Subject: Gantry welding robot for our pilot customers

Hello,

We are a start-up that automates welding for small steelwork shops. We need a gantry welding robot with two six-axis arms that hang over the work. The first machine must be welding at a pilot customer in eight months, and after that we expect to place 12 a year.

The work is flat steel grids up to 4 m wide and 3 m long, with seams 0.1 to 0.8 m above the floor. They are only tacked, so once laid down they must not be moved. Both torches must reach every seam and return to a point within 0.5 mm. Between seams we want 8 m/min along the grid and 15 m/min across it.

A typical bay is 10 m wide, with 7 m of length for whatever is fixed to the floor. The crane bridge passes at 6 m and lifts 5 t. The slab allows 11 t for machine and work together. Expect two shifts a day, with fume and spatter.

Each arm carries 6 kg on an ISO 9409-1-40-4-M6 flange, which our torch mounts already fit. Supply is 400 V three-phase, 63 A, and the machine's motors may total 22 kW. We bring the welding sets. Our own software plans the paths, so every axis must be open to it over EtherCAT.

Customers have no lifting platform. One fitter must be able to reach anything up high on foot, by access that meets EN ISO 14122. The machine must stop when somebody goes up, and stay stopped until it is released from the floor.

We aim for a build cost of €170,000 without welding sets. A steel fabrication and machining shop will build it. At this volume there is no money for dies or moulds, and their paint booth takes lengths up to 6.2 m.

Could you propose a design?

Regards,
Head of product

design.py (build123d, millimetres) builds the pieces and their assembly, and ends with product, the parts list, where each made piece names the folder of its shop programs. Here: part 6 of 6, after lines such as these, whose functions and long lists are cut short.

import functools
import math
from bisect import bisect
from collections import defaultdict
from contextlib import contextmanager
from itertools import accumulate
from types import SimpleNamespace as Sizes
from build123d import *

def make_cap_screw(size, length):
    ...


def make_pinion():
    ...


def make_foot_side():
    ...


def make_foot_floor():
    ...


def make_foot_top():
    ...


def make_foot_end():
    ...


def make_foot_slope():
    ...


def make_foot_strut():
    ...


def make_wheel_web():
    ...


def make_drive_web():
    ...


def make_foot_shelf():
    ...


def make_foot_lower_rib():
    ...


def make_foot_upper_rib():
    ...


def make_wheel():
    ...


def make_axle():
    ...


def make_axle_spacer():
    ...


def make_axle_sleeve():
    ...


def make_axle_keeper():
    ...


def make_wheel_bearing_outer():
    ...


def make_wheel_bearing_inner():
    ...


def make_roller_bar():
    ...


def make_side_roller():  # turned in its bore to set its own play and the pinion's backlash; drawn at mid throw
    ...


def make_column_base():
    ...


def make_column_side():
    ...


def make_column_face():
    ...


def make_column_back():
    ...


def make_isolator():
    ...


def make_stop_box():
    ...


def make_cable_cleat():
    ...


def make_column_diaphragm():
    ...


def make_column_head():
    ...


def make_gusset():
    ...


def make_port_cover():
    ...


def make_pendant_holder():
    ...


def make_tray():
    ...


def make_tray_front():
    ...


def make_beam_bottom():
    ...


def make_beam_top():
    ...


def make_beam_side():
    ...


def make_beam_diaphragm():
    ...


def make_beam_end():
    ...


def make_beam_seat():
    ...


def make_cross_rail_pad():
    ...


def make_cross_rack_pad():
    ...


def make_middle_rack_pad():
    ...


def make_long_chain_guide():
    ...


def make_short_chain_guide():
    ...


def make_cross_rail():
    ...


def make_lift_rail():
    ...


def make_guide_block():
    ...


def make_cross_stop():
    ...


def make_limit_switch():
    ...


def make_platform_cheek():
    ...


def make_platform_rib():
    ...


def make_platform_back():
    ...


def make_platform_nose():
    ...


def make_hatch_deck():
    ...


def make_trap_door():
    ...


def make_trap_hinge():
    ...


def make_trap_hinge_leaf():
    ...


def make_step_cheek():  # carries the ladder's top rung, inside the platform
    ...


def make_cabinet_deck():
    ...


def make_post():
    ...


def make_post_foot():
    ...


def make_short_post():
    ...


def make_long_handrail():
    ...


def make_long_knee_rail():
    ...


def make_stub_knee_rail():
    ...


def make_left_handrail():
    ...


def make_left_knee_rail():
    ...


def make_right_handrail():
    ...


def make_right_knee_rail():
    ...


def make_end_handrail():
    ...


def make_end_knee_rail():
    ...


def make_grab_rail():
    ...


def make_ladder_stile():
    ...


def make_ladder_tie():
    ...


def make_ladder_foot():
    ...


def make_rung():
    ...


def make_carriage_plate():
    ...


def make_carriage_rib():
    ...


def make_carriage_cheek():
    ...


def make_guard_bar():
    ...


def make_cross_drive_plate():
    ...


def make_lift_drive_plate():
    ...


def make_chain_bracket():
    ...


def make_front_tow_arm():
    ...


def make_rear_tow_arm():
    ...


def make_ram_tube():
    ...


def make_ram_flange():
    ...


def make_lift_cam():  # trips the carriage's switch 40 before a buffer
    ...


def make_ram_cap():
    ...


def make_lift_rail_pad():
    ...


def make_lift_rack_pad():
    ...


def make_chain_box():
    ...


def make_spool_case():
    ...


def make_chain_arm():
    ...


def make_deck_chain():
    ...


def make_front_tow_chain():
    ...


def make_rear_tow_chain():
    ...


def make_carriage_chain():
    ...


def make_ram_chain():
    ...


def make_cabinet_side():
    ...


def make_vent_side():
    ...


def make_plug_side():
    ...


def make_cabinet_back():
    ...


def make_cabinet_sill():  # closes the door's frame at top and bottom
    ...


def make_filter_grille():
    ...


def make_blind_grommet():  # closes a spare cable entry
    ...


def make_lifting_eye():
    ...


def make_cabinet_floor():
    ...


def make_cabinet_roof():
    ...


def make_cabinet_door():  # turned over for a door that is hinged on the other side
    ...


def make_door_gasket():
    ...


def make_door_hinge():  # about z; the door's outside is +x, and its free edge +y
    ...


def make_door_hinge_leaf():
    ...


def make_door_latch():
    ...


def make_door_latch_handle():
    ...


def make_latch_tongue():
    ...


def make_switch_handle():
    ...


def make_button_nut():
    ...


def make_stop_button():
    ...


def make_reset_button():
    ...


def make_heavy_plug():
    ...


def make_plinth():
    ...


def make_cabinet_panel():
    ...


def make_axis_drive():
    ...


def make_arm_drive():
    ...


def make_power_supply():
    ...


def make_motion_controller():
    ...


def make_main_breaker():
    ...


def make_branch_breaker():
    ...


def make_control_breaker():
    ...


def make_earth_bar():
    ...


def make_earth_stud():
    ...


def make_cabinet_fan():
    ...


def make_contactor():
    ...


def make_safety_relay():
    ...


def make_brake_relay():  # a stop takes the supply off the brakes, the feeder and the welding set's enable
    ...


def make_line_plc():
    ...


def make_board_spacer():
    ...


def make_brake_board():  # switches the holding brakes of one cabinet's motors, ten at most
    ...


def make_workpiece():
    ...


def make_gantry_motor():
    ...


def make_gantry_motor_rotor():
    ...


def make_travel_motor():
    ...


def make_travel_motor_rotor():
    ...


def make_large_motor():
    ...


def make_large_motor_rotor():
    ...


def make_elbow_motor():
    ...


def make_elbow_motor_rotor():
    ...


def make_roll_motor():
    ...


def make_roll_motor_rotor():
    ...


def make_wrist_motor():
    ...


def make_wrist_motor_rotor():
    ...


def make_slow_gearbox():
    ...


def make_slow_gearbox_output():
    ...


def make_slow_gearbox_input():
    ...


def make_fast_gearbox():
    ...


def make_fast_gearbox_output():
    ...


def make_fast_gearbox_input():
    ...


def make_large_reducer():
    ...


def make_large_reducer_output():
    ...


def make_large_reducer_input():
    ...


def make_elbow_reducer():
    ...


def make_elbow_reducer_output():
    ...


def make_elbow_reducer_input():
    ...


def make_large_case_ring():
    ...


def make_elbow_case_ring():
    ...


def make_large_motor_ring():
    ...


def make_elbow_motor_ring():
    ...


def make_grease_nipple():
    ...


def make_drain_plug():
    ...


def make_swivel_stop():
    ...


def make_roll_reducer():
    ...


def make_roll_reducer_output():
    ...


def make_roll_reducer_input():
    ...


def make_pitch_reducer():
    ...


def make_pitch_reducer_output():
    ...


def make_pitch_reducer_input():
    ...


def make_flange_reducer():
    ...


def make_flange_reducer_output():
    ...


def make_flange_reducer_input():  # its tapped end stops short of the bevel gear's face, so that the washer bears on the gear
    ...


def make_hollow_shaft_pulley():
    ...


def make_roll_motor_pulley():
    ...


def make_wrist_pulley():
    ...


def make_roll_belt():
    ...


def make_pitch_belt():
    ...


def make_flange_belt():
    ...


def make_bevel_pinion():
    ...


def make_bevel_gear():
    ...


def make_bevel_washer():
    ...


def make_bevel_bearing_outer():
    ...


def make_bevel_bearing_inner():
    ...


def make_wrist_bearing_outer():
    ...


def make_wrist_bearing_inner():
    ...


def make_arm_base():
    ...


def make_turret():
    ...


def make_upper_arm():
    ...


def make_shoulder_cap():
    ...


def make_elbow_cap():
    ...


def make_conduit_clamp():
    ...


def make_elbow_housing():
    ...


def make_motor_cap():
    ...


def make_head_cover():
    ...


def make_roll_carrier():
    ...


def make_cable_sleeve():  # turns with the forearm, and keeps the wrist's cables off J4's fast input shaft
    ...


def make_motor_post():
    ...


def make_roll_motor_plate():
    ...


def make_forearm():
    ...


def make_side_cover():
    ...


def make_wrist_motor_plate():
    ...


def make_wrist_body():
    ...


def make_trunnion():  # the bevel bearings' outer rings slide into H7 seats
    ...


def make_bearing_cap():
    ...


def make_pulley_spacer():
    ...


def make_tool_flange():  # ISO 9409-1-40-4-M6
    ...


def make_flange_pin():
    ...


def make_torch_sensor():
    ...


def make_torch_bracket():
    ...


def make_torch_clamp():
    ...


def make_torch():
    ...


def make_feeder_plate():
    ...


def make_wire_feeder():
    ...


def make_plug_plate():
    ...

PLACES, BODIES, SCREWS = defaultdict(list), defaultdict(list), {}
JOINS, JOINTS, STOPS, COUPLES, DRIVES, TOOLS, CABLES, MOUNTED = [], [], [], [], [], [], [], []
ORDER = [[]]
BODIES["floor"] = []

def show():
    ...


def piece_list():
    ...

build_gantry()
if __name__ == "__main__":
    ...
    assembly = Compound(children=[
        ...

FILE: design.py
        *[place * make_pinion() for place in PLACES["Pinion"]],  # Pinion
        *[place * make_foot_side() for place in PLACES["Foot side"]],  # Foot side
        *[place * make_foot_floor() for place in PLACES["Foot floor"]],  # Foot floor
        *[place * make_foot_top() for place in PLACES["Foot top"]],  # Foot top
        *[place * make_foot_end() for place in PLACES["Foot end"]],  # Foot end
        *[place * make_foot_slope() for place in PLACES["Foot slope"]],  # Foot slope
        *[place * make_foot_strut() for place in PLACES["Foot strut"]],  # Foot strut
        *[place * make_wheel_web() for place in PLACES["Wheel web"]],  # Wheel web
        *[place * make_drive_web() for place in PLACES["Drive web"]],  # Drive web
        *[place * make_foot_shelf() for place in PLACES["Foot shelf"]],  # Foot shelf
        *[place * make_foot_lower_rib() for place in PLACES["Foot lower rib"]],  # Foot lower rib
        *[place * make_foot_upper_rib() for place in PLACES["Foot upper rib"]],  # Foot upper rib
        *[place * make_wheel() for place in PLACES["Wheel"]],  # Wheel
        *[place * make_axle() for place in PLACES["Axle"]],  # Axle
        *[place * make_axle_spacer() for place in PLACES["Axle spacer"]],  # Axle spacer
        *[place * make_axle_sleeve() for place in PLACES["Axle sleeve"]],  # Axle sleeve
        *[place * make_axle_keeper() for place in PLACES["Axle keeper"]],  # Axle keeper
        *[place * make_wheel_bearing_outer() for place in PLACES["Wheel bearing outer"]],  # Wheel bearing outer
        *[place * make_wheel_bearing_inner() for place in PLACES["Wheel bearing inner"]],  # Wheel bearing inner
        *[place * make_roller_bar() for place in PLACES["Roller bar"]],  # Roller bar
        *[place * make_side_roller() for place in PLACES["Side roller"]],  # Side roller
        *[place * make_column_base() for place in PLACES["Column base"]],  # Column base
        *[place * make_column_side() for place in PLACES["Column side"]],  # Column side
        *[place * make_column_face() for place in PLACES["Column face"]],  # Column face
        *[place * make_column_back() for place in PLACES["Column back"]],  # Column back
        *[place * make_isolator() for place in PLACES["Isolator"]],  # Isolator
        *[place * make_stop_box() for place in PLACES["Stop box"]],  # Stop box
        *[place * make_cable_cleat() for place in PLACES["Cable cleat"]],  # Cable cleat
        *[place * make_column_diaphragm() for place in PLACES["Column diaphragm"]],  # Column diaphragm
        *[place * make_column_head() for place in PLACES["Column head"]],  # Column head
        *[place * make_gusset() for place in PLACES["Gusset"]],  # Gusset
        *[place * make_port_cover() for place in PLACES["Port cover"]],  # Port cover
        *[place * make_pendant_holder() for place in PLACES["Pendant holder"]],  # Pendant holder
        *[place * make_tray() for place in PLACES["Tray"]],  # Tray
        *[place * make_tray_front() for place in PLACES["Tray front"]],  # Tray front
        *[place * make_beam_bottom() for place in PLACES["Beam bottom"]],  # Beam bottom
        *[place * make_beam_top() for place in PLACES["Beam top"]],  # Beam top
        *[place * make_beam_side() for place in PLACES["Beam side"]],  # Beam side
        *[place * make_beam_diaphragm() for place in PLACES["Beam diaphragm"]],  # Beam diaphragm
        *[place * make_beam_end() for place in PLACES["Beam end"]],  # Beam end
        *[place * make_beam_seat() for place in PLACES["Beam seat"]],  # Beam seat
        *[place * make_cross_rail_pad() for place in PLACES["Cross rail pad"]],  # Cross rail pad
        *[place * make_cross_rack_pad() for place in PLACES["Cross rack pad"]],  # Cross rack pad
        *[place * make_middle_rack_pad() for place in PLACES["Middle rack pad"]],  # Middle rack pad
        *[place * make_long_chain_guide() for place in PLACES["Long chain guide"]],  # Long chain guide
        *[place * make_short_chain_guide() for place in PLACES["Short chain guide"]],  # Short chain guide
        *[place * make_cross_rail() for place in PLACES["Cross rail"]],  # Cross rail
        *[place * make_lift_rail() for place in PLACES["Lift rail"]],  # Lift rail
        *[place * make_guide_block() for place in PLACES["Guide block"]],  # Guide block
        *[place * make_cross_stop() for place in PLACES["Cross stop"]],  # Cross stop
        *[place * make_limit_switch() for place in PLACES["Limit switch"]],  # Limit switch
        *[place * make_platform_cheek() for place in PLACES["Platform cheek"]],  # Platform cheek
        *[place * make_platform_rib() for place in PLACES["Platform rib"]],  # Platform rib
        *[place * make_platform_back() for place in PLACES["Platform back"]],  # Platform back
        *[place * make_platform_nose() for place in PLACES["Platform nose"]],  # Platform nose
        *[place * make_hatch_deck() for place in PLACES["Hatch deck"]],  # Hatch deck
        *[place * make_trap_door() for place in PLACES["Trap door"]],  # Trap door
        *[place * make_trap_hinge() for place in PLACES["Trap hinge"]],  # Trap hinge
        *[place * make_trap_hinge_leaf() for place in PLACES["Trap hinge leaf"]],  # Trap hinge leaf
        *[place * make_step_cheek() for place in PLACES["Step cheek"]],  # Step cheek
        *[place * make_cabinet_deck() for place in PLACES["Cabinet deck"]],  # Cabinet deck
        *[place * make_post() for place in PLACES["Post"]],  # Post
        *[place * make_post_foot() for place in PLACES["Post foot"]],  # Post foot
        *[place * make_short_post() for place in PLACES["Short post"]],  # Short post
        *[place * make_long_handrail() for place in PLACES["Long handrail"]],  # Long handrail
        *[place * make_long_knee_rail() for place in PLACES["Long knee rail"]],  # Long knee rail
        *[place * make_stub_knee_rail() for place in PLACES["Stub knee rail"]],  # Stub knee rail
        *[place * make_left_handrail() for place in PLACES["Left handrail"]],  # Left handrail
        *[place * make_left_knee_rail() for place in PLACES["Left knee rail"]],  # Left knee rail
        *[place * make_right_handrail() for place in PLACES["Right handrail"]],  # Right handrail
        *[place * make_right_knee_rail() for place in PLACES["Right knee rail"]],  # Right knee rail
        *[place * make_end_handrail() for place in PLACES["End handrail"]],  # End handrail
        *[place * make_end_knee_rail() for place in PLACES["End knee rail"]],  # End knee rail
        *[place * make_grab_rail() for place in PLACES["Grab rail"]],  # Grab rail
        *[place * make_ladder_stile() for place in PLACES["Ladder stile"]],  # Ladder stile
        *[place * make_ladder_tie() for place in PLACES["Ladder tie"]],  # Ladder tie
        *[place * make_ladder_foot() for place in PLACES["Ladder foot"]],  # Ladder foot
        *[place * make_rung() for place in PLACES["Rung"]],  # Rung
        *[place * make_carriage_plate() for place in PLACES["Carriage plate"]],  # Carriage plate
        *[place * make_carriage_rib() for place in PLACES["Carriage rib"]],  # Carriage rib
        *[place * make_carriage_cheek() for place in PLACES["Carriage cheek"]],  # Carriage cheek
        *[place * make_guard_bar() for place in PLACES["Guard bar"]],  # Guard bar
        *[place * make_cross_drive_plate() for place in PLACES["Cross drive plate"]],  # Cross drive plate
        *[place * make_lift_drive_plate() for place in PLACES["Lift drive plate"]],  # Lift drive plate
        *[place * make_chain_bracket() for place in PLACES["Chain bracket"]],  # Chain bracket
        *[place * make_front_tow_arm() for place in PLACES["Front tow arm"]],  # Front tow arm
        *[place * make_rear_tow_arm() for place in PLACES["Rear tow arm"]],  # Rear tow arm
        *[place * make_ram_tube() for place in PLACES["Ram tube"]],  # Ram tube
        *[place * make_ram_flange() for place in PLACES["Ram flange"]],  # Ram flange
        *[place * make_lift_cam() for place in PLACES["Lift cam"]],  # Lift cam
        *[place * make_ram_cap() for place in PLACES["Ram cap"]],  # Ram cap
        *[place * make_lift_rail_pad() for place in PLACES["Lift rail pad"]],  # Lift rail pad
        *[place * make_lift_rack_pad() for place in PLACES["Lift rack pad"]],  # Lift rack pad
        *[place * make_chain_box() for place in PLACES["Chain box"]],  # Chain box
        *[place * make_spool_case() for place in PLACES["Spool case"]],  # Spool case
        *[place * make_chain_arm() for place in PLACES["Chain arm"]],  # Chain arm
        *[place * make_deck_chain() for place in PLACES["Deck chain"]],  # Deck chain
        *[place * make_front_tow_chain() for place in PLACES["Front tow chain"]],  # Front tow chain
        *[place * make_rear_tow_chain() for place in PLACES["Rear tow chain"]],  # Rear tow chain
        *[place * make_carriage_chain() for place in PLACES["Carriage chain"]],  # Carriage chain
        *[place * make_ram_chain() for place in PLACES["Ram chain"]],  # Ram chain
        *[place * make_cabinet_side() for place in PLACES["Cabinet side"]],  # Cabinet side
        *[place * make_vent_side() for place in PLACES["Vent side"]],  # Vent side
        *[place * make_plug_side() for place in PLACES["Plug side"]],  # Plug side
        *[place * make_cabinet_back() for place in PLACES["Cabinet back"]],  # Cabinet back
        *[place * make_cabinet_sill() for place in PLACES["Cabinet sill"]],  # Cabinet sill
        *[place * make_filter_grille() for place in PLACES["Filter grille"]],  # Filter grille
        *[place * make_blind_grommet() for place in PLACES["Blind grommet"]],  # Blind grommet
        *[place * make_lifting_eye() for place in PLACES["Lifting eye"]],  # Lifting eye
        *[place * make_cabinet_floor() for place in PLACES["Cabinet floor"]],  # Cabinet floor
        *[place * make_cabinet_roof() for place in PLACES["Cabinet roof"]],  # Cabinet roof
        *[place * make_cabinet_door() for place in PLACES["Cabinet door"]],  # Cabinet door
        *[place * make_door_gasket() for place in PLACES["Door gasket"]],  # Door gasket
        *[place * make_door_hinge() for place in PLACES["Door hinge"]],  # Door hinge
        *[place * make_door_hinge_leaf() for place in PLACES["Door hinge leaf"]],  # Door hinge leaf
        *[place * make_door_latch() for place in PLACES["Door latch"]],  # Door latch
        *[place * make_door_latch_handle() for place in PLACES["Door latch handle"]],  # Door latch handle
        *[place * make_latch_tongue() for place in PLACES["Latch tongue"]],  # Latch tongue
        *[place * make_switch_handle() for place in PLACES["Switch handle"]],  # Switch handle
        *[place * make_button_nut() for place in PLACES["Button nut"]],  # Button nut
        *[place * make_stop_button() for place in PLACES["Stop button"]],  # Stop button
        *[place * make_reset_button() for place in PLACES["Reset button"]],  # Reset button
        *[place * make_heavy_plug() for place in PLACES["Heavy plug"]],  # Heavy plug
        *[place * make_plinth() for place in PLACES["Plinth"]],  # Plinth
        *[place * make_cabinet_panel() for place in PLACES["Cabinet panel"]],  # Cabinet panel
        *[place * make_axis_drive() for place in PLACES["Axis drive"]],  # Axis drive
        *[place * make_arm_drive() for place in PLACES["Arm drive"]],  # Arm drive
        *[place * make_power_supply() for place in PLACES["Power supply"]],  # Power supply
        *[place * make_motion_controller() for place in PLACES["Motion controller"]],  # Motion controller
        *[place * make_main_breaker() for place in PLACES["Main breaker"]],  # Main breaker
        *[place * make_branch_breaker() for place in PLACES["Branch breaker"]],  # Branch breaker
        *[place * make_control_breaker() for place in PLACES["Control breaker"]],  # Control breaker
        *[place * make_earth_bar() for place in PLACES["Earth bar"]],  # Earth bar
        *[place * make_earth_stud() for place in PLACES["Earth stud"]],  # Earth stud
        *[place * make_cabinet_fan() for place in PLACES["Cabinet fan"]],  # Cabinet fan
        *[place * make_contactor() for place in PLACES["Contactor"]],  # Contactor
        *[place * make_safety_relay() for place in PLACES["Safety relay"]],  # Safety relay
        *[place * make_brake_relay() for place in PLACES["Brake relay"]],  # Brake relay
        *[place * make_line_plc() for place in PLACES["Line PLC"]],  # Line PLC
        *[place * make_board_spacer() for place in PLACES["Board spacer"]],  # Board spacer
        *[place * make_brake_board() for place in PLACES["Brake board"]],  # Brake board
        *[place * make_workpiece() for place in PLACES["Workpiece"]],  # Workpiece
        *[place * make_gantry_motor() for place in PLACES["Gantry motor"]],  # Gantry motor
        *[place * make_gantry_motor_rotor() for place in PLACES["Gantry motor rotor"]],  # Gantry motor rotor
        *[place * make_travel_motor() for place in PLACES["Travel motor"]],  # Travel motor
        *[place * make_travel_motor_rotor() for place in PLACES["Travel motor rotor"]],  # Travel motor rotor
        *[place * make_large_motor() for place in PLACES["Large motor"]],  # Large motor
        *[place * make_large_motor_rotor() for place in PLACES["Large motor rotor"]],  # Large motor rotor
        *[place * make_elbow_motor() for place in PLACES["Elbow motor"]],  # Elbow motor
        *[place * make_elbow_motor_rotor() for place in PLACES["Elbow motor rotor"]],  # Elbow motor rotor
        *[place * make_roll_motor() for place in PLACES["Roll motor"]],  # Roll motor
        *[place * make_roll_motor_rotor() for place in PLACES["Roll motor rotor"]],  # Roll motor rotor
        *[place * make_wrist_motor() for place in PLACES["Wrist motor"]],  # Wrist motor
        *[place * make_wrist_motor_rotor() for place in PLACES["Wrist motor rotor"]],  # Wrist motor rotor
        *[place * make_slow_gearbox() for place in PLACES["Slow gearbox"]],  # Slow gearbox
        *[place * make_slow_gearbox_output() for place in PLACES["Slow gearbox output"]],  # Slow gearbox output
        *[place * make_slow_gearbox_input() for place in PLACES["Slow gearbox input"]],  # Slow gearbox input
        *[place * make_fast_gearbox() for place in PLACES["Fast gearbox"]],  # Fast gearbox
        *[place * make_fast_gearbox_output() for place in PLACES["Fast gearbox output"]],  # Fast gearbox output
        *[place * make_fast_gearbox_input() for place in PLACES["Fast gearbox input"]],  # Fast gearbox input
        *[place * make_large_reducer() for place in PLACES["Large reducer"]],  # Large reducer
        *[place * make_large_reducer_output() for place in PLACES["Large reducer output"]],  # Large reducer output
        *[place * make_large_reducer_input() for place in PLACES["Large reducer input"]],  # Large reducer input
        *[place * make_elbow_reducer() for place in PLACES["Elbow reducer"]],  # Elbow reducer
        *[place * make_elbow_reducer_output() for place in PLACES["Elbow reducer output"]],  # Elbow reducer output
        *[place * make_elbow_reducer_input() for place in PLACES["Elbow reducer input"]],  # Elbow reducer input
        *[place * make_large_case_ring() for place in PLACES["Large case ring"]],  # Large case ring
        *[place * make_elbow_case_ring() for place in PLACES["Elbow case ring"]],  # Elbow case ring
        *[place * make_large_motor_ring() for place in PLACES["Large motor ring"]],  # Large motor ring
        *[place * make_elbow_motor_ring() for place in PLACES["Elbow motor ring"]],  # Elbow motor ring
        *[place * make_grease_nipple() for place in PLACES["Grease nipple"]],  # Grease nipple
        *[place * make_drain_plug() for place in PLACES["Drain plug"]],  # Drain plug
        *[place * make_swivel_stop() for place in PLACES["Swivel stop"]],  # Swivel stop
        *[place * make_roll_reducer() for place in PLACES["Roll reducer"]],  # Roll reducer
        *[place * make_roll_reducer_output() for place in PLACES["Roll reducer output"]],  # Roll reducer output
        *[place * make_roll_reducer_input() for place in PLACES["Roll reducer input"]],  # Roll reducer input
        *[place * make_pitch_reducer() for place in PLACES["Pitch reducer"]],  # Pitch reducer
        *[place * make_pitch_reducer_output() for place in PLACES["Pitch reducer output"]],  # Pitch reducer output
        *[place * make_pitch_reducer_input() for place in PLACES["Pitch reducer input"]],  # Pitch reducer input
        *[place * make_flange_reducer() for place in PLACES["Flange reducer"]],  # Flange reducer
        *[place * make_flange_reducer_output() for place in PLACES["Flange reducer output"]],  # Flange reducer output
        *[place * make_flange_reducer_input() for place in PLACES["Flange reducer input"]],  # Flange reducer input
        *[place * make_hollow_shaft_pulley() for place in PLACES["Hollow shaft pulley"]],  # Hollow shaft pulley
        *[place * make_roll_motor_pulley() for place in PLACES["Roll motor pulley"]],  # Roll motor pulley
        *[place * make_wrist_pulley() for place in PLACES["Wrist pulley"]],  # Wrist pulley
        *[place * make_roll_belt() for place in PLACES["Roll belt"]],  # Roll belt
        *[place * make_pitch_belt() for place in PLACES["Pitch belt"]],  # Pitch belt
        *[place * make_flange_belt() for place in PLACES["Flange belt"]],  # Flange belt
        *[place * make_bevel_pinion() for place in PLACES["Bevel pinion"]],  # Bevel pinion
        *[place * make_bevel_gear() for place in PLACES["Bevel gear"]],  # Bevel gear
        *[place * make_bevel_washer() for place in PLACES["Bevel washer"]],  # Bevel washer
        *[place * make_bevel_bearing_outer() for place in PLACES["Bevel bearing outer"]],  # Bevel bearing outer
        *[place * make_bevel_bearing_inner() for place in PLACES["Bevel bearing inner"]],  # Bevel bearing inner
        *[place * make_wrist_bearing_outer() for place in PLACES["Wrist bearing outer"]],  # Wrist bearing outer
        *[place * make_wrist_bearing_inner() for place in PLACES["Wrist bearing inner"]],  # Wrist bearing inner
        *[place * make_arm_base() for place in PLACES["Arm base"]],  # Arm base
        *[place * make_turret() for place in PLACES["Turret"]],  # Turret
        *[place * make_upper_arm() for place in PLACES["Upper arm"]],  # Upper arm
        *[place * make_shoulder_cap() for place in PLACES["Shoulder cap"]],  # Shoulder cap
        *[place * make_elbow_cap() for place in PLACES["Elbow cap"]],  # Elbow cap
        *[place * make_conduit_clamp() for place in PLACES["Conduit clamp"]],  # Conduit clamp
        *[place * make_elbow_housing() for place in PLACES["Elbow housing"]],  # Elbow housing
        *[place * make_motor_cap() for place in PLACES["Motor cap"]],  # Motor cap
        *[place * make_head_cover() for place in PLACES["Head cover"]],  # Head cover
        *[place * make_roll_carrier() for place in PLACES["Roll carrier"]],  # Roll carrier
        *[place * make_cable_sleeve() for place in PLACES["Cable sleeve"]],  # Cable sleeve
        *[place * make_motor_post() for place in PLACES["Motor post"]],  # Motor post
        *[place * make_roll_motor_plate() for place in PLACES["Roll motor plate"]],  # Roll motor plate
        *[place * make_forearm() for place in PLACES["Forearm"]],  # Forearm
        *[place * make_side_cover() for place in PLACES["Side cover"]],  # Side cover
        *[place * make_wrist_motor_plate() for place in PLACES["Wrist motor plate"]],  # Wrist motor plate
        *[place * make_wrist_body() for place in PLACES["Wrist body"]],  # Wrist body
        *[place * make_trunnion() for place in PLACES["Trunnion"]],  # Trunnion
        *[place * make_bearing_cap() for place in PLACES["Bearing cap"]],  # Bearing cap
        *[place * make_pulley_spacer() for place in PLACES["Pulley spacer"]],  # Pulley spacer
        *[place * make_tool_flange() for place in PLACES["Tool flange"]],  # Tool flange
        *[place * make_flange_pin() for place in PLACES["Flange pin"]],  # Flange pin
        *[place * make_torch_sensor() for place in PLACES["Torch sensor"]],  # Torch sensor
        *[place * make_torch_bracket() for place in PLACES["Torch bracket"]],  # Torch bracket
        *[place * make_torch_clamp() for place in PLACES["Torch clamp"]],  # Torch clamp
        *[place * make_torch() for place in PLACES["Torch"]],  # Torch
        *[place * make_feeder_plate() for place in PLACES["Feeder plate"]],  # Feeder plate
        *[place * make_wire_feeder() for place in PLACES["Wire feeder"]],  # Wire feeder
        *[place * make_plug_plate() for place in PLACES["Plug plate"]],  # Plug plate
        *[place * make_cap_screw(3, 8) for place in PLACES["Screw M3x8 with thread lock"]],  # Screw M3x8 with thread lock
        *[place * make_cap_screw(4, 8) for place in PLACES["Screw M4x8 with thread lock"]],  # Screw M4x8 with thread lock
        *[place * make_cap_screw(4, 10) for place in PLACES["Screw M4x10 with thread lock"]],  # Screw M4x10 with thread lock
        *[place * make_cap_screw(4, 12) for place in PLACES["Screw M4x12 with thread lock"]],  # Screw M4x12 with thread lock
        *[place * make_cap_screw(4, 14) for place in PLACES["Screw M4x14 with thread lock"]],  # Screw M4x14 with thread lock
        *[place * make_cap_screw(4, 16) for place in PLACES["Screw M4x16 with thread lock"]],  # Screw M4x16 with thread lock
        *[place * make_cap_screw(4, 20) for place in PLACES["Screw M4x20 with thread lock"]],  # Screw M4x20 with thread lock
        *[place * make_cap_screw(4, 25) for place in PLACES["Screw M4x25 with thread lock"]],  # Screw M4x25 with thread lock
        *[place * make_cap_screw(5, 10) for place in PLACES["Screw M5x10 with thread lock"]],  # Screw M5x10 with thread lock
        *[place * make_cap_screw(5, 12) for place in PLACES["Screw M5x12 with thread lock"]],  # Screw M5x12 with thread lock
        *[place * make_cap_screw(5, 14) for place in PLACES["Screw M5x14 with thread lock"]],  # Screw M5x14 with thread lock
        *[place * make_cap_screw(5, 16) for place in PLACES["Screw M5x16 with thread lock"]],  # Screw M5x16 with thread lock
        *[place * make_cap_screw(5, 22) for place in PLACES["Screw M5x22 with thread lock"]],  # Screw M5x22 with thread lock
        *[place * make_cap_screw(5, 30) for place in PLACES["Screw M5x30 with thread lock"]],  # Screw M5x30 with thread lock
        *[place * make_cap_screw(6, 12) for place in PLACES["Screw M6x12 with thread lock"]],  # Screw M6x12 with thread lock
        *[place * make_cap_screw(6, 16) for place in PLACES["Screw M6x16 with thread lock"]],  # Screw M6x16 with thread lock
        *[place * make_cap_screw(6, 20) for place in PLACES["Screw M6x20 with thread lock"]],  # Screw M6x20 with thread lock
        *[place * make_cap_screw(6, 25) for place in PLACES["Screw M6x25 with thread lock"]],  # Screw M6x25 with thread lock
        *[place * make_cap_screw(6, 40) for place in PLACES["Screw M6x40 with thread lock"]],  # Screw M6x40 with thread lock
        *[place * make_cap_screw(8, 16) for place in PLACES["Screw M8x16 with thread lock"]],  # Screw M8x16 with thread lock
        *[place * make_cap_screw(8, 25) for place in PLACES["Screw M8x25 with thread lock"]],  # Screw M8x25 with thread lock
        *[place * make_cap_screw(8, 35) for place in PLACES["Screw M8x35 with thread lock"]],  # Screw M8x35 with thread lock
        *[place * make_cap_screw(8, 40) for place in PLACES["Screw M8x40 with thread lock"]],  # Screw M8x40 with thread lock
        *[place * make_cap_screw(10, 20) for place in PLACES["Screw M10x20 with thread lock"]],  # Screw M10x20 with thread lock
        *[place * make_cap_screw(10, 25) for place in PLACES["Screw M10x25 with thread lock"]],  # Screw M10x25 with thread lock
        *[place * make_cap_screw(10, 35) for place in PLACES["Screw M10x35 with thread lock"]],  # Screw M10x35 with thread lock
        *[place * make_cap_screw(10, 40) for place in PLACES["Screw M10x40 with thread lock"]],  # Screw M10x40 with thread lock
        *[place * make_cap_screw(12, 40) for place in PLACES["Screw M12x40 with thread lock"]],  # Screw M12x40 with thread lock
        *[place * make_cap_screw(12, 45) for place in PLACES["Screw M12x45 with thread lock"]],  # Screw M12x45 with thread lock
        *[place * make_cap_screw(12, 60) for place in PLACES["Screw M12x60 with thread lock"]],  # Screw M12x60 with thread lock
        *[place * make_cap_screw(16, 30) for place in PLACES["Screw M16x30 with thread lock"]],  # Screw M16x30 with thread lock
        *[place * make_cap_screw(16, 40) for place in PLACES["Screw M16x40 with thread lock"]],  # Screw M16x40 with thread lock
        *[place * make_cap_screw(20, 40) for place in PLACES["Screw M20x40 with thread lock"]],  # Screw M20x40 with thread lock
        *[place * make_cap_screw(20, 45) for place in PLACES["Screw M20x45 with thread lock"]],  # Screw M20x45 with thread lock
    ])

    product = {
        "name": "Gantry welding robot with two inverted six-axis arms",
        "yearly": 12,
        "pieces": piece_list(),
        "bodies": BODIES,
        "joins": JOINS,
        "joints": JOINTS,
        "stops": STOPS,
        "couples": COUPLES,
        "drives": DRIVES,
        "tools": TOOLS,
        # Rails
        #   400 V three-phase, 63 A: floor cable (5 x 16 mm2) > padlockable isolator on the right column > main breaker > two contactors in series
        #     > 4 x 10 mm2 to each side's 32 A breaker > its drives (4 x 6 mm2): six in the front cabinet, four in the rear one
        #   400 V, 10 A, not switched by the contactors: main breaker > control breaker > the three power supplies
        #   24 V, 20 A, one in each cabinet: controller, PLC, safety relay, contactor coils, switches and two fans (6 W each)
        #   24 V, safe: each side's supply > its brake relay > the brake board (7 A), the feeder and gas valve (4 A) and the welding set's enable
        #   earth: each feed's core > the cabinet's earth bar > a stud on its door; the mains cabinet's bar > a stud on the portal; each motor by its own cable
        #   welding current 350 A and gas: one hose pack to each feeder and a return lead from the work, to welding sets that stand on the floor and are left out;
        #   an arc interface cable goes to each set from its controller; the wire comes from the spool on the ram, by 3 m of conduit
        # Motors; each has one cable for power, brake and absolute encoder
        #   travel, 2 x 1.5 kW, 12 A peak: two axis drives in the front cabinet, down the columns; one controller runs them as master and slave,
        #     and a fault in either, or 2 mm of skew between their encoders, stops both
        #   cross, 1.8 kW, 14 A peak, and lift, 2 kW, 15 A peak: an axis drive each, through the cross chain
        #   J1, J2 (1.8 kW, 14 A peak) and J3 (750 W, 7 A peak): the first arm drive, through both chains, the base plug and the harness
        #   J4 (400 W, 4 A peak), J5 and J6 (200 W, 2 A peak): the second arm drive, the same way, then the conduit and the sleeve in J4
        # Brakes, 24 V, 0.3 to 0.9 A: a channel each on the side's brake board (ten in front, eight behind), switched by the motion controller
        # Sensors: two limit switches on each cross track, and an overtravel switch on each foot and each carriage, go to the motion controllers;
        #   so does each torch's collision switch, by the feeder's control cable
        # Stop circuit, two channels: the buttons on both columns and all three doors, and the trap door's switch > safety relay > both contactors and,
        #   by a cable to each side, the drives' safe torque off and the brake relay, so that every brake closes whatever the controller does.
        #   It restarts only from a reset button on a column. The short links from drive to drive run with their power links
        "cables": CABLES,
        "order": ORDER[0],
        "tolerances": {"together": [["Foot top", "Column base"], ["Carriage plate", "Cross drive plate"], ["Carriage plate", "Lift drive plate"]]},
        "stands": False,
        "mounted": MOUNTED,
        "beside": ["Workpiece-1"],  # the work stands on the floor under the portal, and is no part of the machine
        "show": show(),
        "spec": {"size": [8280, 6050, 5015], "grams": 9400000, "volts": 400, "watts": 21100, "mates": [["Tool flange-1", "PCD 40"]]},
    }
